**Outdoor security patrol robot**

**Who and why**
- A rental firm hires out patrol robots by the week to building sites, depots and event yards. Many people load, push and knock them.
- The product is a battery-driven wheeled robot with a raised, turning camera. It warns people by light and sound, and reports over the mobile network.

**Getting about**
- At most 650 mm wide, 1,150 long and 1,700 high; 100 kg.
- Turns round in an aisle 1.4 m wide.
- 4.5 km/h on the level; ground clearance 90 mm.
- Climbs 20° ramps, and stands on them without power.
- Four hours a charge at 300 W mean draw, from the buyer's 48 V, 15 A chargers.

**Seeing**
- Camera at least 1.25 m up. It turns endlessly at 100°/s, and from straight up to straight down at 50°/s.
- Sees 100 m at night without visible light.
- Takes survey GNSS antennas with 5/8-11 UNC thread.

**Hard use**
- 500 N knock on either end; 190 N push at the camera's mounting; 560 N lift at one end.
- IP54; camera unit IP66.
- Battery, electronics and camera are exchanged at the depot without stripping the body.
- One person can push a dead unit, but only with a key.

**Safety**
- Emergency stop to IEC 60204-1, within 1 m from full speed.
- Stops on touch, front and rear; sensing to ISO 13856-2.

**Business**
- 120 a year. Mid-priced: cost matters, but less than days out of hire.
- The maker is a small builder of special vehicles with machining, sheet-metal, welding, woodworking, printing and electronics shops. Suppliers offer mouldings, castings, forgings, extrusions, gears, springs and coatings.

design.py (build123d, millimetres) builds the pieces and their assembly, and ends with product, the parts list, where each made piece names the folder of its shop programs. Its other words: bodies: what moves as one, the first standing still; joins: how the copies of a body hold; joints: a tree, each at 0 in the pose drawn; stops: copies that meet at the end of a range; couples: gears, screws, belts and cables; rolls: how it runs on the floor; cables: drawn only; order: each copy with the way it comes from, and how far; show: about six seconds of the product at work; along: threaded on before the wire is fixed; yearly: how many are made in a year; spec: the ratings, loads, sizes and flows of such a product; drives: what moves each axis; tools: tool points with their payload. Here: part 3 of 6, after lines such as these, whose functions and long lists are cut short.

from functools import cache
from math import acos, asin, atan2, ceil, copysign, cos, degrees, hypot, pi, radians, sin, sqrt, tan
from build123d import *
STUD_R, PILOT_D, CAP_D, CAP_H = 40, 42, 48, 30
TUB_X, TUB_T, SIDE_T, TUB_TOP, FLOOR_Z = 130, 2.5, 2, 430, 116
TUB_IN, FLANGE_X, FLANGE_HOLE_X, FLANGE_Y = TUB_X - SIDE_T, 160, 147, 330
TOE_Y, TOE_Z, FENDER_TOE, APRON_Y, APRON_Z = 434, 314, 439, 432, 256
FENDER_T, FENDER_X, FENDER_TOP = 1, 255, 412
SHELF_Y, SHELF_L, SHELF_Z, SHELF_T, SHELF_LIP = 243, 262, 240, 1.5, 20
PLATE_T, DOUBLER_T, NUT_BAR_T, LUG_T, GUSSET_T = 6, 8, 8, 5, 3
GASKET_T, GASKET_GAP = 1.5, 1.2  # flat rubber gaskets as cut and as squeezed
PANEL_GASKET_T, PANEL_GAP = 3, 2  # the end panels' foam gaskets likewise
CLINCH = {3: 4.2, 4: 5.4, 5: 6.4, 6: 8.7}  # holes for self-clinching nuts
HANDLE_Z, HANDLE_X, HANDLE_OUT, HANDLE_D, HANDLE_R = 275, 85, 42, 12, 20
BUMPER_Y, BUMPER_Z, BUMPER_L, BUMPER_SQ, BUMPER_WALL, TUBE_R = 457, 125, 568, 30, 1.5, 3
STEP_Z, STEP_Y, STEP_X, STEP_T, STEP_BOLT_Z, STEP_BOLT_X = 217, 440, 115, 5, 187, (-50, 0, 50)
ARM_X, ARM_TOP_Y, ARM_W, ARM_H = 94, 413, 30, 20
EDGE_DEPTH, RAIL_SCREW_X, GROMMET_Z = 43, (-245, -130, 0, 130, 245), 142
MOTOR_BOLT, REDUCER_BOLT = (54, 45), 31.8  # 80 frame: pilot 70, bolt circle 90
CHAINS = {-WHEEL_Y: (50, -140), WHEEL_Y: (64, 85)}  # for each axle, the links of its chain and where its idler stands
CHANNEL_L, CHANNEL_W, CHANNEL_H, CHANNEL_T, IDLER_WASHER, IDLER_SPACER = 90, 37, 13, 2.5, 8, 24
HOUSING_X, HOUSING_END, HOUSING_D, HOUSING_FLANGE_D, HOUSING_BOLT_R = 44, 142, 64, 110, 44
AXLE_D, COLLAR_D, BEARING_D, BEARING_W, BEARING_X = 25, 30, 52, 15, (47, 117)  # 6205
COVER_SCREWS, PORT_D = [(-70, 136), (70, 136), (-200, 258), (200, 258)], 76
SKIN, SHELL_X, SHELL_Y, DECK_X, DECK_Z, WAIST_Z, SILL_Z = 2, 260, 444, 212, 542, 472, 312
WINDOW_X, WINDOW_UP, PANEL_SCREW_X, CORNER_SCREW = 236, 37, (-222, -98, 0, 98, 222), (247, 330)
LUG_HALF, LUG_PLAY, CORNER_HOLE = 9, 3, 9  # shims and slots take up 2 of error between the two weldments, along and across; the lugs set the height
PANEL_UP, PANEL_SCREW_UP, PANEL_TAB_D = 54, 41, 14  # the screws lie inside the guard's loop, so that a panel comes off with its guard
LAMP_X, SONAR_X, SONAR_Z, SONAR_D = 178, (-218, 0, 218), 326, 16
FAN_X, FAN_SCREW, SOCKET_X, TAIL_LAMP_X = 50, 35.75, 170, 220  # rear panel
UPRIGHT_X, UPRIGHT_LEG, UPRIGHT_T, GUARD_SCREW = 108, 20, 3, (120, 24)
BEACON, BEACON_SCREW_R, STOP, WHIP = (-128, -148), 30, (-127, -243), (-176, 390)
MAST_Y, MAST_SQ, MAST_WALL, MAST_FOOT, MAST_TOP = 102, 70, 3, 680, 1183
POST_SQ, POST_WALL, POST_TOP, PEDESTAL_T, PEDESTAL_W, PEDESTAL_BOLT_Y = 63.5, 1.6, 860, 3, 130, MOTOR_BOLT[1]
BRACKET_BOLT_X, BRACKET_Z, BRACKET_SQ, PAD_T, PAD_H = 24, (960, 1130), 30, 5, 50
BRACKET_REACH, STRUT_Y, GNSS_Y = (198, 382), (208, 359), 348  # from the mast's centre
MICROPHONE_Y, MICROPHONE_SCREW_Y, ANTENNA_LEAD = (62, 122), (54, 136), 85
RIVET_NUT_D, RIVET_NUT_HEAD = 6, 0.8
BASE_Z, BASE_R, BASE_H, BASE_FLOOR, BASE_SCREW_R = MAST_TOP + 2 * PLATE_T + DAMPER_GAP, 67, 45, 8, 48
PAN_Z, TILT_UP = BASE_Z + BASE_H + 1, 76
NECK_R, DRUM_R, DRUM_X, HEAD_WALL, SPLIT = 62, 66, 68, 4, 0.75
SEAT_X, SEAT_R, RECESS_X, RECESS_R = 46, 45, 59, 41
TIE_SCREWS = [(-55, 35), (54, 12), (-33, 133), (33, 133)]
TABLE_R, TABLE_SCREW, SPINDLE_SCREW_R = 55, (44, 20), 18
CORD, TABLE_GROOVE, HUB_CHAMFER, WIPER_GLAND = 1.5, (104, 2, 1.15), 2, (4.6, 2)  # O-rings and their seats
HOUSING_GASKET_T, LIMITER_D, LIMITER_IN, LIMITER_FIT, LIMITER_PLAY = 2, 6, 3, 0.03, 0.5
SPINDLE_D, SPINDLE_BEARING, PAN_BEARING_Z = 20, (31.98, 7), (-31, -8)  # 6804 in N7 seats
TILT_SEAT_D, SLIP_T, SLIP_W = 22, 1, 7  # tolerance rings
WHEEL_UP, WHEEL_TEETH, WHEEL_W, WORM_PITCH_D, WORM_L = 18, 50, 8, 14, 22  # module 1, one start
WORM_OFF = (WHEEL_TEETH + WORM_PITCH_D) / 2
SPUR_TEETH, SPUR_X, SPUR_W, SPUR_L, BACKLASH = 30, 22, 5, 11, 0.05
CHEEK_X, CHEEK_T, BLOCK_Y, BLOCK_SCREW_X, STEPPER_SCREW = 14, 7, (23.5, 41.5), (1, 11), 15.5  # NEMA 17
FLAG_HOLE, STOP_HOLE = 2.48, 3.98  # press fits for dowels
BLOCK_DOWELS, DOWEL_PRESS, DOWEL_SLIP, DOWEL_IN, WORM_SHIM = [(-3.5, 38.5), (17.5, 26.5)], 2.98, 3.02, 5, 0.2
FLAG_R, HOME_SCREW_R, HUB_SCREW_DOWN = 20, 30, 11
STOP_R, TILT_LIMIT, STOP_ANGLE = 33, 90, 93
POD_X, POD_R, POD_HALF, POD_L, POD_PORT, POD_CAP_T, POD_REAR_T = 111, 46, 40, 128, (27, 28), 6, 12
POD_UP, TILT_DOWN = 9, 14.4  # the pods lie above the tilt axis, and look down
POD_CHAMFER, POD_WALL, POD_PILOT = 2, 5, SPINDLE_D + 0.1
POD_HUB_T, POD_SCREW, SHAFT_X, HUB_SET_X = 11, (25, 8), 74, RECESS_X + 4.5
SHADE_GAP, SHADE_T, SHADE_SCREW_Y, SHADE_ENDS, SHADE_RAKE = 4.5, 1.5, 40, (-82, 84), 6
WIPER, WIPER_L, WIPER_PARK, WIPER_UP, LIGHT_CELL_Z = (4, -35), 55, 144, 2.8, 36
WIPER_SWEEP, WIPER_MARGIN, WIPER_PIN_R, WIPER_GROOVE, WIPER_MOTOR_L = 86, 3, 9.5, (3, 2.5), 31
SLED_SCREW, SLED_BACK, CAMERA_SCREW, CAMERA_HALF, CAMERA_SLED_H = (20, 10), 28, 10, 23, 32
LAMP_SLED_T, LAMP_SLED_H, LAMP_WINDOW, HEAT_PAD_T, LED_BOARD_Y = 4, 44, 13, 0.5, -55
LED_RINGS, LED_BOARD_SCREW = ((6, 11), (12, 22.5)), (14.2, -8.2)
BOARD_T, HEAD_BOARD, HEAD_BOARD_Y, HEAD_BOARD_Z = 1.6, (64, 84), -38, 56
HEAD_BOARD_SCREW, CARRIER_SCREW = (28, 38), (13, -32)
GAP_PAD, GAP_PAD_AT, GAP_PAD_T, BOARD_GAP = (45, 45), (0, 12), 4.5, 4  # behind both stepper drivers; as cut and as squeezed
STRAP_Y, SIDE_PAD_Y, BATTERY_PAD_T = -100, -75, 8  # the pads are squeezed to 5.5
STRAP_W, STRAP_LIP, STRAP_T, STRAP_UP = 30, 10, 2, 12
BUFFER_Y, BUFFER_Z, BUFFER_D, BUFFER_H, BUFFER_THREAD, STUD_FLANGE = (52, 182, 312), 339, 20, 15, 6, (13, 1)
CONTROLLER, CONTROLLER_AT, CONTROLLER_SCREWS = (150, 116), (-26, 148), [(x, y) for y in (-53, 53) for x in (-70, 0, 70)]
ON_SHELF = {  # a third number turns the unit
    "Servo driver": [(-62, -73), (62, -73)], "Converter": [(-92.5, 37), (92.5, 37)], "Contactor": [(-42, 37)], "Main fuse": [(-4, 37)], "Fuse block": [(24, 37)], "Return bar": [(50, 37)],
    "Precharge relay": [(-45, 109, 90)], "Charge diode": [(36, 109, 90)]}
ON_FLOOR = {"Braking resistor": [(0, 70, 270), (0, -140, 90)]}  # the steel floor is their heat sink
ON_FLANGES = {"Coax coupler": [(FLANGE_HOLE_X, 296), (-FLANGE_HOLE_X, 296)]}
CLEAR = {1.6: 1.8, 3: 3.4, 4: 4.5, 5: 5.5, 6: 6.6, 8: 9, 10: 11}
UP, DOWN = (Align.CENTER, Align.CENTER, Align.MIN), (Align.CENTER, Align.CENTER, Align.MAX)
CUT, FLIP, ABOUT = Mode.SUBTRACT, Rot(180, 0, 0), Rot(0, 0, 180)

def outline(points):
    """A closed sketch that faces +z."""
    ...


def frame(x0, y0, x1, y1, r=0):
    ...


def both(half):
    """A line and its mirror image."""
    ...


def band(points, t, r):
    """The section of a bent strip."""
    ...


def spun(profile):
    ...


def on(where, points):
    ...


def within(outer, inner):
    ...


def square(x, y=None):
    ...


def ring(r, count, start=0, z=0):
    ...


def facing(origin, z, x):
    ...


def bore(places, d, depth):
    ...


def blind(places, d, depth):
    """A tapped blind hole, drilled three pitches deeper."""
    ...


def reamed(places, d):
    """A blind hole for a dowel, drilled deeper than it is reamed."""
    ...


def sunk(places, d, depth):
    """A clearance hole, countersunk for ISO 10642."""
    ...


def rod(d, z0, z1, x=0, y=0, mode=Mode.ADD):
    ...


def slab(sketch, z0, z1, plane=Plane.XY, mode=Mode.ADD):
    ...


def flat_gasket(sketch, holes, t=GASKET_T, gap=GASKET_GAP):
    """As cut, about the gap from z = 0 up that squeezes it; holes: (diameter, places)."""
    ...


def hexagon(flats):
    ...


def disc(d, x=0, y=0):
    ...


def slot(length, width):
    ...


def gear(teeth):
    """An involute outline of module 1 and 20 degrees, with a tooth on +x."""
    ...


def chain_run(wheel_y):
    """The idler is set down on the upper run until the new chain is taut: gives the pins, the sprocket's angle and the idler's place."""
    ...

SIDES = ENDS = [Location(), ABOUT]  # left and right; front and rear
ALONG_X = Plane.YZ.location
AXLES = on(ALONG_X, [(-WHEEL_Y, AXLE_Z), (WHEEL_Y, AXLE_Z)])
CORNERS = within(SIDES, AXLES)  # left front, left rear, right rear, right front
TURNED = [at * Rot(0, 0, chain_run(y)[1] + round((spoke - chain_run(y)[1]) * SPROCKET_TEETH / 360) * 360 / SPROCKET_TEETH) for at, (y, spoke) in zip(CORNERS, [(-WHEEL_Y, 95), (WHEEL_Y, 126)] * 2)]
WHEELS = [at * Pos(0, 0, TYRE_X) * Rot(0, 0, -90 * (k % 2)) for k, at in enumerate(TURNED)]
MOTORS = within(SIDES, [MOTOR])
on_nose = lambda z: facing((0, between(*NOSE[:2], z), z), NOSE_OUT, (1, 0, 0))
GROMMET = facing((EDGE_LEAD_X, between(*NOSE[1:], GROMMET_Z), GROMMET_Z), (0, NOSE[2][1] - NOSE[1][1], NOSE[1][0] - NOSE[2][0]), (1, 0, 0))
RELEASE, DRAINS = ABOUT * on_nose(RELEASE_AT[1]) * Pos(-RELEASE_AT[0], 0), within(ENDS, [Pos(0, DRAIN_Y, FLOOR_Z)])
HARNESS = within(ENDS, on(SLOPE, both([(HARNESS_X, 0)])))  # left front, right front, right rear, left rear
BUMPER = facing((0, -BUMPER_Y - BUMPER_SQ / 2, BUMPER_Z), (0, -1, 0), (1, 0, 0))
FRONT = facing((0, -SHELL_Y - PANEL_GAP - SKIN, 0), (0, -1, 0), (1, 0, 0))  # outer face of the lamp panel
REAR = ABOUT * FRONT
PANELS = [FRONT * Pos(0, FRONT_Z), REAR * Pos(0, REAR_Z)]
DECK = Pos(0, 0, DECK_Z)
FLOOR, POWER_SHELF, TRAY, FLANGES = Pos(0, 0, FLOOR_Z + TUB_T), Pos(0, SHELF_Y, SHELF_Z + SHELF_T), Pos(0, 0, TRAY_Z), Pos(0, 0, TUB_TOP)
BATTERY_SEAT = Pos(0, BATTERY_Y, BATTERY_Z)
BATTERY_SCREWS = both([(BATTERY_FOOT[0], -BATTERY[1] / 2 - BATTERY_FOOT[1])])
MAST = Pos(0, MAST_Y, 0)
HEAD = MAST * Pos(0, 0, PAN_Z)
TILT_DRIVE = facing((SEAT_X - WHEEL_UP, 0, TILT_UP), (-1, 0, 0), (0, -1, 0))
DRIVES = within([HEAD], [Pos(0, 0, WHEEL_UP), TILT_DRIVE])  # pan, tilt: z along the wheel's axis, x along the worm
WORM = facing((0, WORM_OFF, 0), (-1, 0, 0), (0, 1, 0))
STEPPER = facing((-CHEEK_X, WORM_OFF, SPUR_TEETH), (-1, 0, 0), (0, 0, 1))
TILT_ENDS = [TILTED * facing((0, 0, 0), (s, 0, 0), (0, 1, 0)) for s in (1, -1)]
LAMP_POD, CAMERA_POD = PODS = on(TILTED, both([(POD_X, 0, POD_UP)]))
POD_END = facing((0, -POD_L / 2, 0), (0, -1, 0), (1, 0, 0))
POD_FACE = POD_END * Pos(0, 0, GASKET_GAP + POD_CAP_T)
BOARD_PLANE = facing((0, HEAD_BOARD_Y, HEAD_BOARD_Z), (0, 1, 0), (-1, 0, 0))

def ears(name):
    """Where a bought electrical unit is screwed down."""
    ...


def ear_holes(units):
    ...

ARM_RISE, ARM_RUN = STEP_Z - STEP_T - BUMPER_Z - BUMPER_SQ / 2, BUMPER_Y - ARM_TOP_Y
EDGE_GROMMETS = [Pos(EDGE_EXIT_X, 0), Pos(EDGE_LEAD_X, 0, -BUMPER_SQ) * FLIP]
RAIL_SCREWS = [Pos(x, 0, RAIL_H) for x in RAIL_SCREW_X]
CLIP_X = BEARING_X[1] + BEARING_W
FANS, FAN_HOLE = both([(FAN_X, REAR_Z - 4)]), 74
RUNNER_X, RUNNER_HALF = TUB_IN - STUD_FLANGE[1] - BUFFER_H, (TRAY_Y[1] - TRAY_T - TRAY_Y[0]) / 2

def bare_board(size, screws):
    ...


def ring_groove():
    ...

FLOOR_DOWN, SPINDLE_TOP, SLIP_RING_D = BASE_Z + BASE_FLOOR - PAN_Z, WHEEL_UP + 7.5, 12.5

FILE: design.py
SPINDLE = [(11.5, FLOOR_DOWN - 4), (11.95, FLOOR_DOWN - 3.5), (11.95, FLOOR_DOWN), (24, FLOOR_DOWN), (24, FLOOR_DOWN + 6), (11.75, FLOOR_DOWN + 6), (11.75, PAN_BEARING_Z[0]),
           (SPINDLE_D / 2, PAN_BEARING_Z[0]), (SPINDLE_D / 2, SPINDLE_TOP - 0.5), (SPINDLE_D / 2 - 0.5, SPINDLE_TOP)]


SPINDLE_BORE, SHAFT_FIT, CLIP_GROOVE, DIMPLE = SLIP_RING_D + 0.1, SPINDLE_D + 0.03, (19, 1.3), (5.5, 1)


def clip_groove(z):
    """DIN 471 for 20."""
    slab(disc(SPINDLE_D + 1) - disc(CLIP_GROOVE[0]), z, z + CLIP_GROOVE[1], mode=CUT)


def dimple(z):
    """Seat for a set screw, on +x."""
    bore([facing((SPINDLE_D / 2, 0, z), (1, 0, 0), (0, 0, 1))], *DIMPLE)


def make_pan_spindle():
    """Hollow, for the slip ring"""
    with BuildPart() as spindle:
        spun([(0, FLOOR_DOWN - 4), *SPINDLE, (0, SPINDLE_TOP)])
        rod(SPINDLE_BORE, FLOOR_DOWN - 4, SPINDLE_TOP, mode=CUT)
        clip_groove(WHEEL_UP + WHEEL_W / 2)
        dimple(WHEEL_UP - HUB_SCREW_DOWN)
        bore(on(Plane.XY, ring(SPINDLE_SCREW_R, 3, 60, FLOOR_DOWN + 6)), 4, 6)
    return spindle.part


TABLE_T = 9
TABLE_OUTSIDE = [(20.5, PAN_BEARING_Z[0]), (21, PAN_BEARING_Z[0] + 0.5), (21, -TABLE_T), (TABLE_R - 0.5, -TABLE_T), (TABLE_R, -TABLE_T + 1), (TABLE_R, 0)]
SEAT, SHOULDER_R = SPINDLE_BEARING[0] / 2, 14.5
TABLE_BORE = [(SEAT + 0.4, 0), (SEAT, -0.4), (SEAT, PAN_BEARING_Z[1]), (SHOULDER_R, PAN_BEARING_Z[1]),
              (SHOULDER_R, PAN_BEARING_Z[0] + SPINDLE_BEARING[1]), (SEAT, PAN_BEARING_Z[0] + SPINDLE_BEARING[1]), (SEAT, PAN_BEARING_Z[0] + 0.4), (SEAT + 0.4, PAN_BEARING_Z[0])]
BLOCK_SCREWS = [(x, sum(BLOCK_Y) / 2) for x in BLOCK_SCREW_X]


def make_turntable():
    """Turns on the spindle and carries the housing, the pan drive and the board; hard anodised, since the pan seal runs on its rim"""
    with BuildPart() as table:
        spun(TABLE_OUTSIDE + TABLE_BORE)
        bore(on(Plane.XY, square(*TABLE_SCREW) + BLOCK_SCREWS), CLEAR[4], TABLE_T)
        bore(on(Plane.XY, both([CARRIER_SCREW])), CLEAR[3], TABLE_T)
        bore([Pos(HOME_SCREW_R, 0)], 3, TABLE_T)
        bore(on(Plane.XY, BLOCK_DOWELS), DOWEL_PRESS, TABLE_T)
        slab(ring_groove(), -TABLE_GROOVE[2], 0, mode=CUT)
    return table.part


COLLAR_R, FLAG_DISC_T = 14, 2.5
FLAG_COLLAR = [(11.75, -WHEEL_UP - 1), (11.75, -WHEEL_UP + 1), (COLLAR_R, -WHEEL_UP + 1), (COLLAR_R, -WHEEL_W / 2 - FLAG_DISC_T), (FLAG_R + 3, -WHEEL_W / 2 - FLAG_DISC_T), (FLAG_R + 3, -WHEEL_W / 2)]


def make_flag_collar():
    """Fast on the shaft, so that home stays true when the worm wheel has slipped"""
    with BuildPart() as collar:
        spun([(0, -WHEEL_UP - 1), *FLAG_COLLAR, (0, -WHEEL_W / 2)])
        rod(SHAFT_FIT, -WHEEL_UP - 1, -WHEEL_W / 2, mode=CUT)
        bore([facing((-COLLAR_R, 0, -HUB_SCREW_DOWN), (-1, 0, 0), (0, 0, 1))], 4, 5)
        bore([Pos(FLAG_R, 0, -WHEEL_W / 2)], FLAG_HOLE, FLAG_DISC_T)
    return collar.part


WORM_TIP, WORM_ROOT, WHEEL_RIM = WORM_PITCH_D / 2 + 1, WORM_PITCH_D / 2 - 1.25, WHEEL_TEETH / 2 + 1.75


def hobbed_gap(r, z):
    """The two angles between which a hob of the worm's form sweeps the wheel, at this radius and height."""
    angles = []
    for k in range(71):
        reach = WORM_TIP + 1 - k / 20
        inward = sqrt(reach ** 2 - z ** 2)
        y, half = WORM_OFF - inward, (pi / 2 + BACKLASH) / 2 + (WORM_PITCH_D / 2 - reach) * tan(radians(20))
        for x, flank in square(sqrt(r * r - y * y), half) if y < r else []:
            angles.append(atan2(y, x) + (x - flank + atan2(z, inward) / 2) / (WHEEL_TEETH / 2))
    return min(angles), max(angles)


def throat_section(z):
    root, tip = WORM_OFF - sqrt((WORM_TIP + 0.25) ** 2 - z * z), min(WORM_OFF - sqrt((WORM_ROOT + 0.25) ** 2 - z * z), WHEEL_RIM)
    gaps, edges = [(r, hobbed_gap(r, z)) for r in (root, (root + tip) / 2, tip)], []
    flanks = [[Vector(r, 0, z).rotate(Axis.Z, degrees(gap[side]) + 360 * k / WHEEL_TEETH) for r, gap in gaps[::2 * side - 1]] for k in range(WHEEL_TEETH) for side in (0, 1)]
    for flank, following in zip(flanks, [*flanks[1:], flanks[0]]):
        edges += [Edge.make_three_point_arc(*flank), Edge.make_line(flank[-1], following[0])]
    return Face(Wire(edges))


def make_worm_wheel(seat):
    """Throated, so that it bears on the worm along a line: 150 MPa at 2 N m. It sits on a tolerance ring, which slips before a hand can hurt the teeth, and which a lip keeps in the bore"""
    r, lip, mouth = seat / 2 + SLIP_T, seat / 2 + 0.05, -WHEEL_W / 2
    with BuildPart() as wheel:
        loft([throat_section(k * WHEEL_W / 4) for k in range(-2, 3)], ruled=True)
        revolve(Plane.XZ * outline([(0, mouth), (r + 0.3, mouth), (r, mouth + 0.3), (r, mouth + SLIP_W), (lip, mouth + SLIP_W), (lip, -mouth), (0, -mouth)]), Axis.Z, mode=CUT)
    return wheel.part


def make_tolerance_ring(seat):
    with BuildPart() as band_ring:
        slab(disc(seat + 2 * SLIP_T + 0.04) - disc(seat - 0.04), -WHEEL_W / 2, SLIP_W - WHEEL_W / 2)
    return band_ring.part


WORM_GROOVE = pi / 2 + BACKLASH - 2.5 * tan(radians(20))
WORM_HALF = [(WORM_TIP, WORM_L / 2 - 3), (5, WORM_L / 2), (5, CHEEK_X - 1), (3.3, CHEEK_X - 1), (3.3, CHEEK_X), (2.5, CHEEK_X)]
WORM_LONG, WORM_SHORT = [*WORM_HALF, (2.5, SPUR_X + SPUR_L - 0.3), (2.2, SPUR_X + SPUR_L)], [*WORM_HALF, (2.5, CHEEK_X + 5.5)]
SPUR_SCREW, WORM_FLAT = SPUR_L - 3, 2


def make_worm():
    """Right-handed, one start, hardened and polished, with its journals and a flat for the spur gear"""
    flank = lambda r: WORM_GROOVE / 2 + (r - WORM_ROOT) * tan(radians(20))
    groove = outline([(WORM_ROOT, -flank(WORM_ROOT)), (WORM_TIP + 0.2, -flank(WORM_TIP + 0.2)), (WORM_TIP + 0.2, flank(WORM_TIP + 0.2)), (WORM_ROOT, flank(WORM_ROOT))])
    turn = Solid.sweep(Plane.XZ * groove, Wire([Edge.make_helix(pi, pi, WORM_ROOT)]), is_frenet=True)
    with BuildPart() as worm:
        spun([(0, -WORM_SHORT[-1][1]), *((r, -z) for r, z in WORM_SHORT[::-1]), *WORM_LONG, (0, WORM_LONG[-1][1])])
        for k in range(-4, 4):
            add(Pos(0, 0, k * pi) * turn, mode=CUT)
        slab(frame(WORM_FLAT, -3, 3, 3), SPUR_X + SPUR_W, SPUR_X + SPUR_L, mode=CUT)
    return worm.part


SPUR_HUB, SPUR_BORE = 14, 5.02


def make_spur_gear():
    with BuildPart() as spur:
        slab(gear(SPUR_TEETH), 0, SPUR_W)
        rod(SPUR_HUB, 0, SPUR_L)
        rod(SPUR_BORE, 0, SPUR_L, mode=CUT)
        bore([facing((SPUR_HUB / 2, 0, SPUR_SCREW), (1, 0, 0), (0, 0, 1))], 3, 6)
    return spur.part


WORM_SEAT, STEPPER_PILOT = (10.99, 5, 9), 22.1  # diameter, depth, diameter behind
BLOCK_FOOT, BLOCK_TOP = -9, 8
CHEEK_SCREW, *CHEEK_DOWELS = (facing((-CHEEK_X, sum(BLOCK_Y) / 2 + y, -13.5), (-1, 0, 0), (0, 0, 1)) for y in (0, -6, 6))  # on the face between block and cheek


def worm_seat(at, shim=0):
    """For a 685 bearing."""
    bore([at], WORM_SEAT[0], WORM_SEAT[1] + shim)
    bore([at], WORM_SEAT[2], CHEEK_T)


def make_worm_block():
    """Foot and far cheek of a worm drive. Two dowels set its centre distance, two more line up the cheek, and a shim is chosen to leave the worm 0.02 of end float"""
    with BuildPart() as block:
        slab(outline([(-CHEEK_X, -WHEEL_UP), (CHEEK_X + CHEEK_T, -WHEEL_UP), (CHEEK_X + CHEEK_T, BLOCK_TOP), (CHEEK_X, BLOCK_TOP), (CHEEK_X, BLOCK_FOOT), (-CHEEK_X, BLOCK_FOOT)]), -BLOCK_Y[1], -BLOCK_Y[0], Plane.XZ)
        worm_seat(WORM * Pos(0, 0, -CHEEK_X), WORM_SHIM)
        bore(on(Pos(0, 0, BLOCK_FOOT), BLOCK_SCREWS), 4, WHEEL_UP + BLOCK_FOOT)
        reamed([Pos(x, y, -WHEEL_UP) * FLIP for x, y in BLOCK_DOWELS], DOWEL_SLIP)
        blind([CHEEK_SCREW], 3, 7)
        reamed(CHEEK_DOWELS, DOWEL_PRESS)
    return block.part


MOTOR_CHEEK = [(BLOCK_Y[0], -WHEEL_UP + 0.5, 1), (BLOCK_Y[1], -WHEEL_UP + 0.5, 1), (BLOCK_Y[1], 6, 4), (WORM_OFF + 20.5, 9, 3), (WORM_OFF + 20.5, SPUR_TEETH + 20.5, 4), (WORM_OFF - 20.5, SPUR_TEETH + 20.5, 4), (WORM_OFF - 20.5, 9, 3), (BLOCK_Y[0], 9, 3.5)]


def make_motor_cheek():
    """Near cheek of a worm drive, which carries the stepper"""
    outer = STEPPER * Pos(0, 0, CHEEK_T)
    with BuildPart() as cheek:
        slab(outline(MOTOR_CHEEK), -CHEEK_X - CHEEK_T, -CHEEK_X, Plane.YZ)
        worm_seat(WORM * Pos(0, 0, CHEEK_X) * FLIP)
        bore([outer], STEPPER_PILOT, CHEEK_T)
        screws = on(outer, square(STEPPER_SCREW)) + [CHEEK_SCREW * Pos(0, 0, CHEEK_T)]
        bore(screws, CLEAR[3], CHEEK_T)
        bore(screws, 6, 3)
        bore([at * FLIP for at in CHEEK_DOWELS], DOWEL_SLIP, CHEEK_T)
    return cheek.part


def make_stepper_stator():
    with BuildPart() as stator:
        slab(frame(-21, -21, 21, 21) & Rot(0, 0, 45) * frame(-26.5, -26.5, 26.5, 26.5), -34, 0)
        rod(22, 0, 2)
        rod(5.2, -4, 2, mode=CUT)
        rod(22.4, -30, -4, mode=CUT)
        bore(on(Plane.XY, square(STEPPER_SCREW)), 3, 5)
    return stator.part


def make_stepper_rotor():
    with BuildPart() as rotor:
        rod(22, -29.8, -4.2)
        rod(5, -5, 19)
        slab(frame(2, -3, 3, 3), 5, 19, mode=CUT)
    return rotor.part


def make_home_switch():
    """Slotted optical switch"""
    with BuildPart() as switch:
        slab(outline([(14.5, 0), (34, 0), (34, 3), (25.5, 3), (25.5, 11), (22.5, 11), (22.5, 4), (17.5, 4), (17.5, 11), (14.5, 11)]), -3.5, 3.5, Plane.XZ)
        bore([Pos(HOME_SCREW_R, 0, 3)], CLEAR[3], 3)
    return switch.part


def make_slip_ring_case():
    with BuildPart() as case:
        spun([(0, -32), (SLIP_RING_D / 2, -32), (SLIP_RING_D / 2, 0), (8.5, 0), (8.5, 1), (3.1, 1), (3.1, -2), (4.1, -2), (4.1, -24), (0, -24)])
    return case.part


def make_slip_ring_rotor():
    with BuildPart() as rotor:
        spun([(0, -23.9), (4, -23.9), (4, -2.1), (3, -2.1), (3, 5), (0, 5)])
    return rotor.part


def make_board_carrier():
    """Screwed from under the turntable, where no plug is in the way"""
    y, (w, h) = HEAD_BOARD_Y - 6, HEAD_BOARD
    with BuildPart() as carrier:
        slab(band([(y, HEAD_BOARD_Z + h / 2), (y, 0), (CARRIER_SCREW[1] + 5, 0)], SKIN, SKIN), -w / 2, w / 2, Plane.YZ)
        slab(outline(both([(-19, 0), (-19, 7), (-w / 2, HEAD_BOARD_Z - h / 2 - 2), (-w / 2, HEAD_BOARD_Z + h / 2, 2)])), 0, 60, Plane.XZ, Mode.INTERSECT)
        bore(on(Pos(0, 0, SKIN), both([CARRIER_SCREW])), CLINCH[3], SKIN)
        bore(on(BOARD_PLANE, square(*HEAD_BOARD_SCREW)), CLINCH[3], 6)
    return carrier.part


def make_head_board():
    """Head controller: two stepper drivers, wiper and illuminator outputs, RS-485"""
    with BuildPart() as board:
        bare_board(HEAD_BOARD, square(*HEAD_BOARD_SCREW))
    return board.part


def make_gap_pad():
    """Leads the stepper drivers' heat from the back of the head board into its carrier, and so into the turntable"""
    w, h = GAP_PAD
    with BuildPart() as pad:
        slab(frame(-w / 2, -h / 2, w / 2, h / 2), -GAP_PAD_T / 2, GAP_PAD_T / 2)
    return pad.part


DRUM = Plane(origin=(0, 0, TILT_UP), x_dir=(0, 1, 0), z_dir=(1, 0, 0))
TIE_SEAT, TIE_HEAD_D, TILT_SEAL_D, HUB_KEY_WAY = 12, 7.5, 28, 5.5
TOP_FLAT_X = DRUM_X - 18
ROOM_X, FOOT_LUG_H, KEY_SPOT_D, KEY_SPOT_R = DRUM_X - 11, 14, 7.5, 51
KEY_SPOT = Pos(0, 0, TILT_UP) * Rot(TILT_DOWN, 0, 0) * facing((HUB_SET_X, KEY_SPOT_R, 0), (0, 1, 0), (1, 0, 0))


@cache
def housing_outside():
    """Neck, drum and the flat on top."""
    with BuildPart() as body:
        spun([(0, 0), (BASE_R - 1, 0), (BASE_R - 1, 3), (NECK_R, 30, 80), (NECK_R, TILT_UP), (0, TILT_UP)])
        revolve(DRUM * (Plane.XZ * outline([(0, -1), (DRUM_R, -1), (DRUM_R, DRUM_X - 14, 8), (DRUM_R - 16, DRUM_X, 4), (0, DRUM_X)])), Axis(DRUM.origin, DRUM.z_dir))
        slab(outline(both([(-41, TILT_UP + 40), (-41, TILT_UP + DRUM_R - 3, 3), (-22, TILT_UP + DRUM_R + 1, 12)])), -1, TOP_FLAT_X, Plane.YZ)
        slab(frame(-99, -9, 99, 199), -99, 0, Plane.YZ, CUT)
    return body.part

@cache
def housing_room():
    """Inside the walls, less the bearing boss, the lugs and the screw bosses"""
    r = DRUM_R - HEAD_WALL
    with BuildPart() as room:
        spun([(0, -1), (50, -1), (50, 3), (NECK_R - HEAD_WALL, 3), (NECK_R - HEAD_WALL, TILT_UP), (0, TILT_UP)])
        revolve(DRUM * (Plane.XZ * outline([(0, -5), (r, -5), (r, DRUM_X - 17, 4), (r - 11, ROOM_X, 4), (SEAT_R, ROOM_X, 2), (SEAT_R, SEAT_X), (0, SEAT_X)])), Axis(DRUM.origin, DRUM.z_dir))
        slab(disc(2 * SEAT_R), SEAT_X, DRUM_X, DRUM, CUT)
        slab(frame(TABLE_SCREW[0] - 5, -70, 70, 70), -1, FOOT_LUG_H, mode=CUT)
        for y, z in TIE_SCREWS:
            slab(Pos(y, z) * Rot(0, 0, degrees(atan2(z - TILT_UP, y)) if z > TILT_UP else 90 - copysign(90, y)) * Pos(5, 0) * slot(19.5, 9.5), -9, DRUM_X, Plane.YZ, CUT)
    return room.part


def housing_half(start):
    """The left half as it is cast."""
    add(housing_outside())
    add(housing_room(), mode=CUT)
    slab(frame(-99, -9, 99, 199), -9, start, Plane.YZ, CUT)
    slab(disc(2 * RECESS_R), RECESS_X, DRUM_X, DRUM, CUT)


def housing_seats():
    """6804 bearing, 20 x 28 lip seal, the turntable's screws and the spot-faced way to the pod hub's set screw"""
    slab(disc(SPINDLE_BEARING[0]), SEAT_X, SEAT_X + 1 + SPINDLE_BEARING[1], DRUM, CUT)
    slab(disc(TILT_SEAL_D), SEAT_X, RECESS_X, DRUM, CUT)
    blind(on(FLIP, [(TABLE_SCREW[0], s * TABLE_SCREW[1]) for s in (1, -1)]), 4, 9)
    bore([KEY_SPOT * FLIP], KEY_SPOT_D, DRUM_R - KEY_SPOT_R)
    bore([KEY_SPOT], HUB_KEY_WAY, KEY_SPOT_R - RECESS_R + 2)


TILT_BLOCK_SCREWS = on(TILT_DRIVE * Pos(0, 0, -WHEEL_UP - 8) * FLIP, [(x, -y) for x, y in BLOCK_SCREWS])
TIE_BOSSES = [facing((SPLIT, y, z), (-1, 0, 0), (0, 1, 0)) for y, z in TIE_SCREWS]


def make_left_housing():
    with BuildPart() as half:
        housing_half(SPLIT)
        housing_seats()
        blind(TIE_BOSSES, 4, 14)
        bore(TIE_BOSSES, LIMITER_D - LIMITER_FIT, LIMITER_IN)
        bore(on(TILT_DRIVE * Pos(0, 0, -WHEEL_UP), BLOCK_DOWELS), DOWEL_PRESS, DOWEL_IN + 1.5)
        bore(TILT_BLOCK_SCREWS, CLEAR[4], 8)
        bore([at * FLIP for at in TILT_BLOCK_SCREWS], 8, 6)
        blind([TILT_DRIVE * Pos(HOME_SCREW_R, 0, -WHEEL_UP)], 3, 7)
    return half.part


STOP_END, STOP_GROOVE = STOP_ANGLE - degrees(0.5 / STOP_R), (5, 4.5)


def stop_arc():
    """The middle of the groove for the tilt's stop pin"""
    return Wire([Edge.make_circle(STOP_R, start_angle=180 - STOP_END, end_angle=180 + STOP_END)])


def limiter_slot():
    """The last dowel sleeve's seat, drawn out toward the first"""
    (y0, z0), *_, (y1, z1) = TIE_SCREWS
    return Pos(y1, z1) * Rot(0, 0, degrees(atan2(z1 - z0, y1 - y0))) * slot(LIMITER_D + LIMITER_PLAY, LIMITER_D + LIMITER_FIT)


def make_right_housing():
    """A round seat and a slot locate it on two of the dowel sleeves; the other two have play."""
    with BuildPart() as half:
        housing_half(SPLIT)
        housing_seats()
        for y, z in TIE_SCREWS:
            slab(disc(CLEAR[4], y, z), 0, TIE_SEAT, Plane.YZ, CUT)
            slab(disc(TIE_HEAD_D, y, z), TIE_SEAT, DRUM_X, Plane.YZ, CUT)
        bore(TIE_BOSSES[:1], LIMITER_D + LIMITER_FIT, LIMITER_IN)
        bore(TIE_BOSSES[1:-1], LIMITER_D + LIMITER_PLAY, LIMITER_IN)
        slab(limiter_slot(), SPLIT, SPLIT + LIMITER_IN, Plane.YZ, CUT)
        slab(Face(stop_arc().offset_2d(STOP_GROOVE[0] / 2)), RECESS_X - STOP_GROOVE[1], RECESS_X, DRUM, CUT)
        mirror(about=Plane.YZ, mode=Mode.REPLACE)
    return half.part


def make_housing_gasket():
    """Four dowel sleeves pass through it: two line up the halves, and all limit its squeeze and keep the load of the tie screws off the tilt bearings."""
    section = (housing_outside() - housing_room()) & Plane.YZ.offset(SPLIT) * frame(-99, -9, 99, 199)
    with BuildPart() as gasket:
        slab(Plane.YZ.offset(SPLIT).to_local_coords(section.faces()[0]), -HOUSING_GASKET_T / 2, HOUSING_GASKET_T / 2)
        bore(on(Pos(0, 0, HOUSING_GASKET_T / 2), TIE_SCREWS), LIMITER_D + 0.2, HOUSING_GASKET_T)
    return gasket.part


POD_HUB_X = POD_X - POD_HALF - POD_HUB_T
WHEEL_X, SHAFT_BORE = SEAT_X - WHEEL_UP, 11
SHAFT_LEAD, SHAFT_DIMPLES = -36, (-HUB_SET_X, WHEEL_X + HUB_SCREW_DOWN, HUB_SET_X)
SHAFT_GROOVES = (WHEEL_X - WHEEL_W / 2 - CLIP_GROOVE[1], -SEAT_X - 1)
SHAFT_SEAT = [(SPINDLE_D / 2, WHEEL_X - WHEEL_W / 2), (TILT_SEAT_D / 2 - 0.3, WHEEL_X - WHEEL_W / 2), (TILT_SEAT_D / 2, WHEEL_X + WHEEL_W / 2 - SLIP_W), (TILT_SEAT_D / 2, WHEEL_X + WHEEL_W / 2), (SPINDLE_D / 2, WHEEL_X + WHEEL_W / 2)]
LEAD_HOLE_D, LEAD_HOLE = 10, facing((0, -SPINDLE_D / 2, SHAFT_LEAD), (0, -1, 0), (0, 0, 1))


def make_tilt_shaft():
    """Hollow cross shaft. The tolerance ring passes clear over it as far as its raised seat; the pods' leads enter it beside the right bearing, clear of both steppers"""
    with BuildPart() as shaft:
        spun([(SHAFT_BORE / 2, -SHAFT_X), (9.5, -SHAFT_X), (SPINDLE_D / 2, 1 - SHAFT_X), *SHAFT_SEAT, (SPINDLE_D / 2, SHAFT_X - 1), (9.5, SHAFT_X), (SHAFT_BORE / 2, SHAFT_X)])
        for z in SHAFT_GROOVES:
            clip_groove(z)
        for z in SHAFT_DIMPLES:
            dimple(z)
        bore([LEAD_HOLE], LEAD_HOLE_D, SPINDLE_D / 2)
    return shaft.part


def make_lead_bush():
    with BuildPart() as bush:
        spun([(4, 1, 0.4), (6, 1, 0.4), (6, 0), (LEAD_HOLE_D / 2, 0), (LEAD_HOLE_D / 2, (SHAFT_BORE - SPINDLE_D) / 2), (4, (SHAFT_BORE - SPINDLE_D) / 2, 0.4)])
    return bush.part


HUB_SCREW_WAY = 20
POD_HUB = [(RECESS_R - 1.5, 0), (RECESS_R - 1, 0.5), (RECESS_R - 1, POD_HUB_T)]
POD_HUB_BORE = [(SHAFT_FIT / 2 + HUB_CHAMFER, POD_HUB_T), (SHAFT_FIT / 2, POD_HUB_T - HUB_CHAMFER), (SHAFT_FIT / 2, 0)]


def make_pod_hub():
    """Its chamfer presses an O-ring into the corner between shaft and pod."""
    with BuildPart() as hub:
        spun(POD_HUB + POD_HUB_BORE)
        bore(on(FLIP, square(*POD_SCREW)), CLEAR[4], POD_HUB_T)
        bore(on(FLIP, square(*POD_SCREW)), 8, 4.5)
        rim = facing((RECESS_R - 1, 0, HUB_SET_X - POD_HUB_X), (1, 0, 0), (0, 0, 1))
        bore([rim], 4.5, HUB_SCREW_WAY)
        bore([rim], 4, 32)
        bore([Pos(-STOP_R, 0, POD_HUB_T)], STOP_HOLE, POD_HUB_T)
    return hub.part


def pod_outline(less=0, flat=None):
    half = flat or POD_HALF - less
    return disc(2 * (POD_R - less)) & frame(-half, -2 * POD_R, half, 2 * POD_R)


@cache
def pod_section():
    """The extrusion, with four solid bosses that are drilled and tapped from each end."""
    room = pod_outline(3, POD_HALF - POD_WALL) - [disc(10, x, y) for x, y in square(*POD_PORT)]
    return pod_outline() - room.faces()[0]


POD_ROOM = POD_HALF - POD_WALL


def sled_screws(x):
    """In a pod's outer wall, or on a face parallel to it at x."""
    return on(facing((x, 0, 0), (x, 0, 0), (0, 1, 0)), square(*SLED_SCREW))


def make_pod_body():
    inner = facing((-POD_HALF, 0, -POD_UP), (-1, 0, 0), (0, 1, 0))
    with BuildPart() as pod:
        slab(pod_section(), -POD_L / 2, POD_L / 2, Plane.XZ)
        blind(within(ENDS, on(POD_END, square(*POD_PORT))), 3, 10)
        bore([inner], POD_PILOT, POD_WALL)
        bore(on(inner, square(*POD_SCREW)), 4, POD_WALL)
        bore(sled_screws(POD_HALF), CLEAR[3], POD_WALL)  # under the sunshade
        bore(on(Plane.XY, [(0, s * SHADE_SCREW_Y, POD_R) for s in (1, -1)]), 3, 4)
    return pod.part


def make_pod_gasket():
    with BuildPart() as gasket:
        flat_gasket(pod_section(), [(CLEAR[3], square(*POD_PORT))])
    return gasket.part


CAMERA_GLASS, LAMP_GLASS, GLASS_T, GLASS_PLAY, GLASS_LEDGE = 40, 64, 3, 0.4, 5


def front_cap(glass):
    slab(pod_outline(), -POD_CAP_T, 0)
    bore([Location()], glass + GLASS_PLAY, GLASS_T)
    bore([Location()], glass - GLASS_LEDGE, POD_CAP_T)
    sunk(on(Plane.XY, square(*POD_PORT)), 3, POD_CAP_T)


WIPER_SCREWS = [(WIPER[0] + s * 4.5, WIPER[1]) for s in (1, -1)]


def wiper_arc():
    """The middle of the groove whose ends are the wiper's home and its last stop"""
    play = degrees((WIPER_GROOVE[0] - 2.5) / 2 / WIPER_PIN_R)
    return Pos(*WIPER) * Wire([Edge.make_circle(WIPER_PIN_R, start_angle=WIPER_PARK - WIPER_SWEEP + play, end_angle=WIPER_PARK - play)])


def make_camera_front():
    with BuildPart() as cap:
        front_cap(CAMERA_GLASS)
        bore([Pos(0, LIGHT_CELL_Z)], 5.1, POD_CAP_T)
        bore([Pos(*WIPER)], 3.2, POD_CAP_T)
        bore([Pos(*WIPER, -POD_CAP_T) * FLIP], *WIPER_GLAND)
        slab(Face(wiper_arc().offset_2d(WIPER_GROOVE[0] / 2)), -WIPER_GROOVE[1], 0, mode=CUT)
        bore(on(Plane.XY, WIPER_SCREWS), CLEAR[1.6], POD_CAP_T)
        bore(on(Plane.XY, WIPER_SCREWS), 3.3, 2)
    return cap.part


def make_lamp_front():
    with BuildPart() as cap:
        front_cap(LAMP_GLASS)
    return cap.part


def make_pod_rear():
    with BuildPart() as cap:
        slab(pod_outline(), -POD_REAR_T, 0)
        chamfer(cap.edges().group_by(Axis.Z)[-1], POD_CHAMFER)
        sunk(on(Plane.XY, square(*POD_PORT)), 3, POD_REAR_T)
    return cap.part


SHADE_TOP = POD_R + SHADE_GAP + SHADE_T - 0.2  # a flat for the screw heads


def shade_section(side):
    """A hood that reaches down the outer side, with a rib that stands on the pod."""
    gap = pod_outline(-SHADE_GAP) - frame(-4, 0, 4, 60) + pod_outline()
    keep = outline([(side * x, z) for x, z in ((-60, SHADE_TOP), (60, SHADE_TOP), (60, -34), (0, -34), (0, 36), (-60, 36))])
    return ((pod_outline(-SHADE_GAP - SHADE_T) & keep) - gap).face()


def sunshade(side):
    rake = tan(radians(SHADE_RAKE))
    slab(shade_section(side), -SHADE_ENDS[1], 20 - SHADE_ENDS[0], Plane.XZ)
    slab(outline([(SHADE_ENDS[0] + 60 * rake, -60), (SHADE_ENDS[0] - 60 * rake, 60), (-150, 60), (-150, -60)]), -60, 60, Plane.YZ, CUT)
    bore(on(Plane.XY, [(0, s * SHADE_SCREW_Y, SHADE_TOP) for s in (1, -1)]), CLEAR[3], 7)


def make_left_sunshade():
    with BuildPart() as shade:
        sunshade(1)
    return shade.part


def make_right_sunshade():
    with BuildPart() as shade:
        sunshade(-1)
    return shade.part


CAMERA_SCREWS, CAMERA_SCREW_SEAT = on(facing((-CAMERA_HALF, 0, 0), (-1, 0, 0), (0, 1, 0)), square(CAMERA_SCREW)), 5


def make_camera_sled():
    """A solid block between the camera's flank and the pod's outer wall"""
    with BuildPart() as block:
        slab(frame(-SLED_BACK, -CAMERA_SLED_H / 2, SLED_BACK, CAMERA_SLED_H / 2, 3), -POD_ROOM, -CAMERA_HALF, Plane.YZ)
        blind(sled_screws(-POD_ROOM), 3, 7)
        bore([at * FLIP for at in CAMERA_SCREWS], CLEAR[3], CAMERA_SCREW_SEAT)
        bore([at * Pos(0, 0, CAMERA_SCREW_SEAT) * FLIP for at in CAMERA_SCREWS], 6, POD_ROOM - CAMERA_HALF)
    return block.part


LAMP_SEAT = facing((0, LED_BOARD_Y + HEAT_PAD_T, 0), (0, -1, 0), (1, 0, 0))


def lamp_holes():
    """For the illuminator's plug and screws."""
    return [frame(-LAMP_WINDOW / 2, -LAMP_WINDOW / 2, LAMP_WINDOW / 2, LAMP_WINDOW / 2, 1), *(disc(CLEAR[3], *at) for at in both([LED_BOARD_SCREW]))]


def make_lamp_sled():
    """The illuminator lies flat on one leg, and the other gives its 4 W to the pod's outer wall: 30 K in all"""
    y = LED_BOARD_Y + HEAT_PAD_T
    with BuildPart() as sled:
        slab(band([(-LED_BOARD_D / 2, y), (POD_ROOM, y), (POD_ROOM, SLED_BACK)], LAMP_SLED_T, LAMP_SLED_T), -LAMP_SLED_H / 2, LAMP_SLED_H / 2)
        for hole in lamp_holes():
            slab(hole, -LAMP_SLED_T, 0, Plane(LAMP_SEAT), CUT)
        bore(sled_screws(POD_ROOM), 3, LAMP_SLED_T)
    return sled.part


def make_heat_pad():
    with BuildPart() as pad:
        slab((disc(LED_BOARD_D) & frame(-LED_BOARD_D, -LAMP_SLED_H / 2, POD_ROOM - 2 * LAMP_SLED_T, LAMP_SLED_H / 2)) - lamp_holes(), 0, HEAT_PAD_T)
    return pad.part


def make_zoom_camera():
    with BuildPart() as camera:
        slab(frame(-CAMERA_HALF, -CAMERA_HALF, CAMERA_HALF, CAMERA_HALF, 3), -40, 28, Plane.XZ)
        slab(disc(42), 28, 62, Plane.XZ)
        slab(disc(34), 59, 62, Plane.XZ, CUT)
        bore(CAMERA_SCREWS, 3, 6)
    return camera.part


LEDS = [p[:2] for count, r in LED_RINGS for p in ring(r, count, 0 if count == 6 else 15)]
LED_BOARD_D = 60


def make_illuminator_board():
    with BuildPart() as board:
        rod(LED_BOARD_D, 0, BOARD_T)
        bore(on(Pos(0, 0, BOARD_T), both([LED_BOARD_SCREW])), 3.2, BOARD_T)
    return board.part


def make_reflector():
    """A cup for each infrared LED."""
    with BuildPart() as reflector:
        rod(58, 2.5, 11)
        for x, y in both([LED_BOARD_SCREW]):
            rod(5, 0, 2.5, x, y)
        with Locations(*((x, y, 2.5) for x, y in LEDS)):
            Cone(2, 4.8, 8.5, align=UP, mode=CUT)
        bore([Pos(x, y) * FLIP for x, y in both([LED_BOARD_SCREW])], 3, 8)
    return reflector.part


def make_round(d, length, bore_d=0):
    with BuildPart() as piece:
        rod(d, -length, 0)
        if bore_d:
            rod(bore_d, -length, 0, mode=CUT)
    return piece.part


def make_wiper_motor():
    """Gearbox, motor and encoder"""
    with BuildPart() as motor:
        slab(frame(-6, -5, 6, 5, 1), -9, 0)
        slab(disc(12) & frame(-6, -5, 6, 5), -WIPER_MOTOR_L, -9)
        rod(4, 0, 0.6)
        rod(3.1, -3, 0.6, mode=CUT)
        rod(6.2, -7, -3, mode=CUT)
        bore(on(Plane.XY, both([(4.5, 0)])), 1.6, 3)
    return motor.part


def make_wiper_shaft():
    with BuildPart() as shaft:
        rod(6, -6.9, -3.1)
        rod(3, -4, 13)
        slab(frame(-2, -2, -1, 2), 7.5, 13, mode=CUT)
    return shaft.part


WIPER_T, WIPER_BORE = 4, 3.02
WIPER_ARM = [(-5, -4.5, 4), (5, -4.5, 4), (12, -2, 10), (WIPER_L, -2, 1.5), (WIPER_L, 2, 1.5), (12, 2, 10), (5, 4.5, 4), (-5, 4.5, 4)]


def make_wiper_arm():
    with BuildPart() as arm:
        slab(outline(WIPER_ARM), 0, WIPER_T)
        bore([Pos(0, 0, WIPER_T)], WIPER_BORE, WIPER_T)
        bore([Pos(WIPER_PIN_R, 0, WIPER_T)], FLAG_HOLE, WIPER_T)
        bore([facing((WIPER_ARM[0][0], 0, WIPER_T / 2), (-1, 0, 0), (0, 0, 1))], 2, 5)
    return arm.part


def make_wiper_blade():
    """Its thin lip is drawn 0.4 into the glass: it folds over and presses with 0.7 N, which asks 0.03 N m of the motor when dry."""
    with BuildPart() as blade:
        slab(outline(both([(1.5, 0), (1.5, -0.8), (0.25, -0.8), (0.25, -WIPER_UP - 0.4)])), 16, WIPER_L - 1, Plane.YZ)
    return blade.part


# Standard parts

@cache
def make_cap_screw(d, length):
    head, key = {1.6: (3, 1.5), 3: (5.5, 2.5), 4: (7, 3), 5: (8.5, 4), 6: (10, 5), 8: (13, 6)}[d]
    with BuildPart() as screw:
        spun([(0, -length), (d / 2, -length), (d / 2, 0), (head / 2, 0), (head / 2, 0.9 * d), (head / 2 - 0.1 * d, d), (0, d)])
        slab(hexagon(key), 0.45 * d, d, mode=CUT)
    return screw.part


@cache
def make_button_screw(d, length):
    head, high, key = {3: (5.7, 1.65, 2), 4: (7.6, 2.2, 2.5), 5: (9.5, 2.75, 3), 6: (10.5, 3.3, 4)}[d]
    with BuildPart() as screw:
        spun([(0, -length), (d / 2, -length), (d / 2, 0), (head / 2, 0), (head / 2, 0.15 * high), (0.42 * head, 0.7 * high, high), (0.24 * head, high), (0, high)])
        slab(hexagon(key), 0.4 * high, high, mode=CUT)
    return screw.part


@cache
def make_countersunk_screw(d, length):
    with BuildPart() as screw:
        spun([(0, -length), (d / 2, -length), (d / 2, -0.62 * d), (1.12 * d, 0), (0, 0)])
        slab(hexagon({3: 2, 4: 2.5, 5: 3}[d]), -0.44 * d, 0, mode=CUT)
    return screw.part


FLATS = {4: 7, 6: 10, 8: 13, 10: 16, 16: 24}


@cache
def make_hex_bolt(d, length):
    with BuildPart() as bolt:
        slab(hexagon(FLATS[d]), 0, {6: 4, 8: 5.3, 10: 6.4}[d])
        rod(d, -length, 0)
    return bolt.part


@cache
def make_set_screw(d, length):
    with BuildPart() as screw:
        rod(d, -length, 0)
        slab(hexagon(d / 2), -0.39 * length, 0, mode=CUT)
    return screw.part


@cache
def make_lock_nut(d):
    high, top = {6: (5.2, 7), 8: (6.8, 9.2), 16: (14.8, 19.6)}[d]
    with BuildPart() as nut:
        slab(hexagon(FLATS[d]), 0, high)
        spun([(0, high), (0.47 * FLATS[d], high), (0.4 * FLATS[d], top), (0, top)])
        rod(d, 0, 2 * high, mode=CUT)
    return nut.part


@cache
def make_thin_nut(d, flats, high):
    with BuildPart() as nut:
        slab(hexagon(flats) if d < 30 else disc(flats), 0, high)
        rod(d, 0, high, mode=CUT)
    return nut.part


@cache
def make_dome_nut():
    with BuildPart() as nut:
        slab(hexagon(FLATS[10]), 0, 8)
        spun([(0, 8), (7.6, 8), (7.6, 20, 7.5), (0, 20)])
        rod(10, 0, 12, mode=CUT)
    return nut.part


@cache
def make_ring(inner, outer, high):
    """Washer, standoff or bearing ring."""
    with BuildPart() as piece:
        slab(disc(outer) - disc(inner), 0, high)
    return piece.part


@cache
def make_clinch_nut(d):
    body, high = {3: (6.3, 1.5), 4: (7.9, 2), 5: (8.7, 2), 6: (11, 4)}[d]
    with BuildPart() as nut:
        spun([(d / 2, -0.9), (CLINCH[d] / 2, -0.9), (CLINCH[d] / 2, 0), (body / 2, 0), (body / 2, high), (d / 2, high)])
    return nut.part


def make_o_ring(inner, cord):
    with BuildPart() as seal:
        Torus((inner + cord) / 2, cord / 2)
    return seal.part


def make_rivet_nut():
    with BuildPart() as nut:
        spun([(2, 0), (4.5, 0), (4.5, -RIVET_NUT_HEAD), (RIVET_NUT_D / 2, -RIVET_NUT_HEAD), (RIVET_NUT_D / 2, -11), (2, -11)])
    return nut.part


@cache
def make_circlip(inner, outer, thick):
    with BuildPart() as clip:
        slab(disc(outer) - disc(inner) - frame(0, -1.5, outer, 1.5), 0, thick)
    return clip.part


@cache
def make_lip_seal(inner, outer, high):
    a, b = inner / 2, outer / 2
    with BuildPart() as seal:
        spun([(b, 0), (b, high), (a + 0.6, high), (a, 1.2), (a, 0.4), (a + 1.2, 0.4), (a + 1.6, high - 1.5), (b - 1.2, high - 1.5), (b - 1.2, 0)])
    return seal.part


@cache
def make_key(width, high, length):
    with BuildPart() as key:
        slab(slot(length, width), 0, high)
    return key.part


@cache
def make_pillar(section, length, stud):
    """Hexagon spacer: an M5 stud below, an M5 thread above."""
    with BuildPart() as pillar:
        slab(hexagon(section), 0, length)
        rod(5, -stud, 0)
        rod(5, length - 9, length, mode=CUT)
    return pillar.part


@cache
def make_dowel(d, length):
    with BuildPart() as pin:
        rod(d, 0, length)
    return pin.part


# Where each copy stands

def raised(places, z):
    return [at * Pos(0, 0, z) for at in places]


def sealed(places):
    """On a squeezed gasket."""
    return raised(places, GASKET_GAP)


def under(places, depth):
    """Turned over, on the far face."""
    return [at * Pos(0, 0, -depth) * FLIP for at in places]


BUMPERS = within(ENDS, [BUMPER])
STEP_BOLTS = within(ENDS, on(on_nose(STEP_BOLT_Z), [(x, 0) for x in STEP_BOLT_X]))
WHEEL_STUDS = within(WHEELS, on(Plane.XY, ring(STUD_R, 4)))
REDUCER_SCREWS, PLATE_BOLTS = (within(MOTORS, on(Plane.XY, spots)) for spots in (square(REDUCER_BOLT), square(*MOTOR_BOLT)))
IDLER_SEATS = within(SIDES, [ALONG_X * Pos(*chain_run(y)[2].position) * Pos(0, 0, TUB_X + CHANNEL_H) for y in CHAINS])  # on the channels: short and long chain, left and right
IDLERS = within(SIDES, [ALONG_X * chain_run(y)[2] * Pos(0, 0, TUB_X + CHANNEL_H + IDLER_WASHER + IDLER_SPACER * (y > 0)) for y in CHAINS])
COVER_POSTS = within(SIDES, on(ALONG_X, COVER_SCREWS))
STRAP = Pos(0, STRAP_Y, TUB_TOP + STRAP_UP)
STRAP_SCREWS, BATTERY_FEET = on(STRAP, both([(FLANGE_HOLE_X, 0)])), on(BATTERY_SEAT, BATTERY_SCREWS)
HARNESS_EARS = within(HARNESS, on(Plane.XY, ears("Harness socket")))
BUFFERS = [facing((s * (RUNNER_X + BUFFER_H), y, BUFFER_Z), (-s, 0, 0), (0, 1, 0)) for s in (1, -1) for y in BUFFER_Y]
NUT_BARS = [at for motor, s in zip(MOTORS, (1, -1)) for at in (*on(motor * Pos(0, 0, -SIDE_T), both([(MOTOR_BOLT[0], 0)])), Pos(s * FLANGE_HOLE_X, MAST_Y, TUB_TOP - SIDE_T))]
CONTROLLER_POSTS = on(TRAY * Pos(*CONTROLLER_AT), CONTROLLER_SCREWS)
CORNER_SCREWS = within([FRONT, REAR], on(Plane.XY, both([CORNER_SCREW])))
PANEL_SCREWS = within(PANELS, [Pos(x, PANEL_SCREW_UP) for x in PANEL_SCREW_X])
GUARD_SCREWS = within(PANELS, on(Plane.XY, square(*GUARD_SCREW)))
LAMPS, TAIL_LAMPS = on(PANELS[0], both([(LAMP_X, 0)])), within(on(PANELS[1], both([(TAIL_LAMP_X, 0)])), [Rot(0, 0, 90)])
BEACON_SEAT, STOP_SEAT, WHIP_SEAT = (on(DECK, [at]) for at in (BEACON, STOP, WHIP))
ISOLATOR_SEAT, SOCKET_SEAT = ([PANELS[1] * Pos(x, 0)] for x in (SOCKET_X, -SOCKET_X))
PEDESTAL_BOLTS = on(MAST * Pos(0, 0, TUB_TOP), square(FLANGE_HOLE_X, PEDESTAL_BOLT_Y))
ANTENNA, MICROPHONE = MAST * Pos(0, GNSS_Y, BRACKET_Z[1] + BRACKET_SQ / 2), MAST * Pos(0, 0, BRACKET_Z[0] + BRACKET_SQ / 2 + RIVET_NUT_HEAD)
MICROPHONE_SCREWS = on(MICROPHONE, [(0, y) for y in MICROPHONE_SCREW_Y])
BASE = MAST * Pos(0, 0, BASE_Z)
WORMS, STEPPERS = within(DRIVES, [WORM]), within(DRIVES, [STEPPER])
SPURS = within(DRIVES, [WORM * Pos(0, 0, SPUR_X), STEPPER * Pos(0, 0, SPUR_X - CHEEK_X)])
HEAD_BOARD_POSTS = on(HEAD * BOARD_PLANE, square(*HEAD_BOARD_SCREW))
POD_HUBS, POD_BACKS = raised(TILT_ENDS, POD_HUB_X), within(PODS, [ABOUT * POD_END * Pos(0, 0, GASKET_GAP + POD_REAR_T)])
CAMERA_FACE = CAMERA_POD * POD_FACE
LED_BOARD = LAMP_POD * LAMP_SEAT * Pos(0, 0, HEAT_PAD_T)
POD_BODIES, FAN_SEATS = [LAMP_POD, CAMERA_POD * ABOUT], on(REAR, FANS)
WIPER_PIVOT = CAMERA_FACE * Pos(*WIPER) * Rot(0, 0, WIPER_PARK)

PLACES = {
    # Tub
    "Belly": [Location()],
    "Tub side": SIDES,
    "Fender": SIDES,
    "Sill bar": within(ENDS, [facing((0, -TOE_Y, 0), (0, -1, 0), (1, 0, 0))]),
    "Doubler": raised(CORNERS, TUB_IN),
    "Nut bar": NUT_BARS,
    "Tub nut": under(raised(COVER_POSTS, TUB_X), SIDE_T),
    "Strap nut": under(STRAP_SCREWS, STRAP_UP + SIDE_T),
    "Shelf": [POWER_SHELF],
    "Shelf nut": under(on(POWER_SHELF, ear_holes(ON_SHELF)), SHELF_T),
    "Axle brace": AXLES,
    "Battery shelf": [BATTERY_SEAT],
    "Battery nut": under(BATTERY_FEET, SHELF_T),
    "Fender nut": under(HARNESS_EARS, FENDER_T),
    "Floor nut": under(on(FLOOR, ear_holes(ON_FLOOR)), TUB_T),
    "Flange nut": under(on(FLANGES, ear_holes(ON_FLANGES)), SIDE_T),
    "Buffer stud": BUFFERS,
    "Corner lug": raised(CORNER_SCREWS, -2 * SKIN - PANEL_GAP - LUG_PLAY),
    "Lug gusset": within(ENDS, [ALONG_X * Pos(0, 0, s * (CORNER_SCREW[0] - LUG_HALF + GUSSET_T / 2)) for s in (1, -1)]),
    "Apron": [facing((x, APRON_Y, 0), (0, -1, 0), (1, 0, 0)) for x in (0, -TUB_X - FENDER_X)],
    "Handle": within(ENDS, [on_nose(HANDLE_Z) * Rot(90, 0, 0)]),
    "Drain": DRAINS,
    # Bumpers
    "Step": ENDS,
    "Bumper arm": within(ENDS, [facing((s * ARM_X, -BUMPER_Y, BUMPER_Z + BUMPER_SQ / 2), (0, ARM_RUN, ARM_RISE), (1, 0, 0)) for s in (1, -1)]),
    "Bumper tube": BUMPERS,
    "Edge rail": BUMPERS,
    "Rail nut": within(BUMPERS, [Pos(x, 0, -9) for x in RAIL_SCREW_X]),
    "Rail screw": within(BUMPERS, RAIL_SCREWS),
    "Safety edge": BUMPERS,
    "Grommet": within(ENDS, [GROMMET]),
    "Bumper grommet": within(BUMPERS, EDGE_GROMMETS),
    "Step bolt": raised(STEP_BOLTS, STEP_T),
    "Step nut": under(STEP_BOLTS, TUB_T),
    # Axles
    "Bearing housing": CORNERS,
    "Bearing spacer": raised(CORNERS, BEARING_X[0] + BEARING_W),
    "Inner spacer": raised(CORNERS, BEARING_X[0] + BEARING_W),
    "Axle bearing inner": within(CORNERS, [Pos(0, 0, x) for x in BEARING_X]),

    "Axle bearing outer": within(CORNERS, [Pos(0, 0, x) for x in BEARING_X]),
    "Housing circlip": raised(CORNERS, CLIP_X),
    "Axle seal": raised(CORNERS, HOUSING_END - 7),
    "Axle": TURNED,
    "Axle circlip": raised(TURNED, BEARING_X[0] - 1.2),
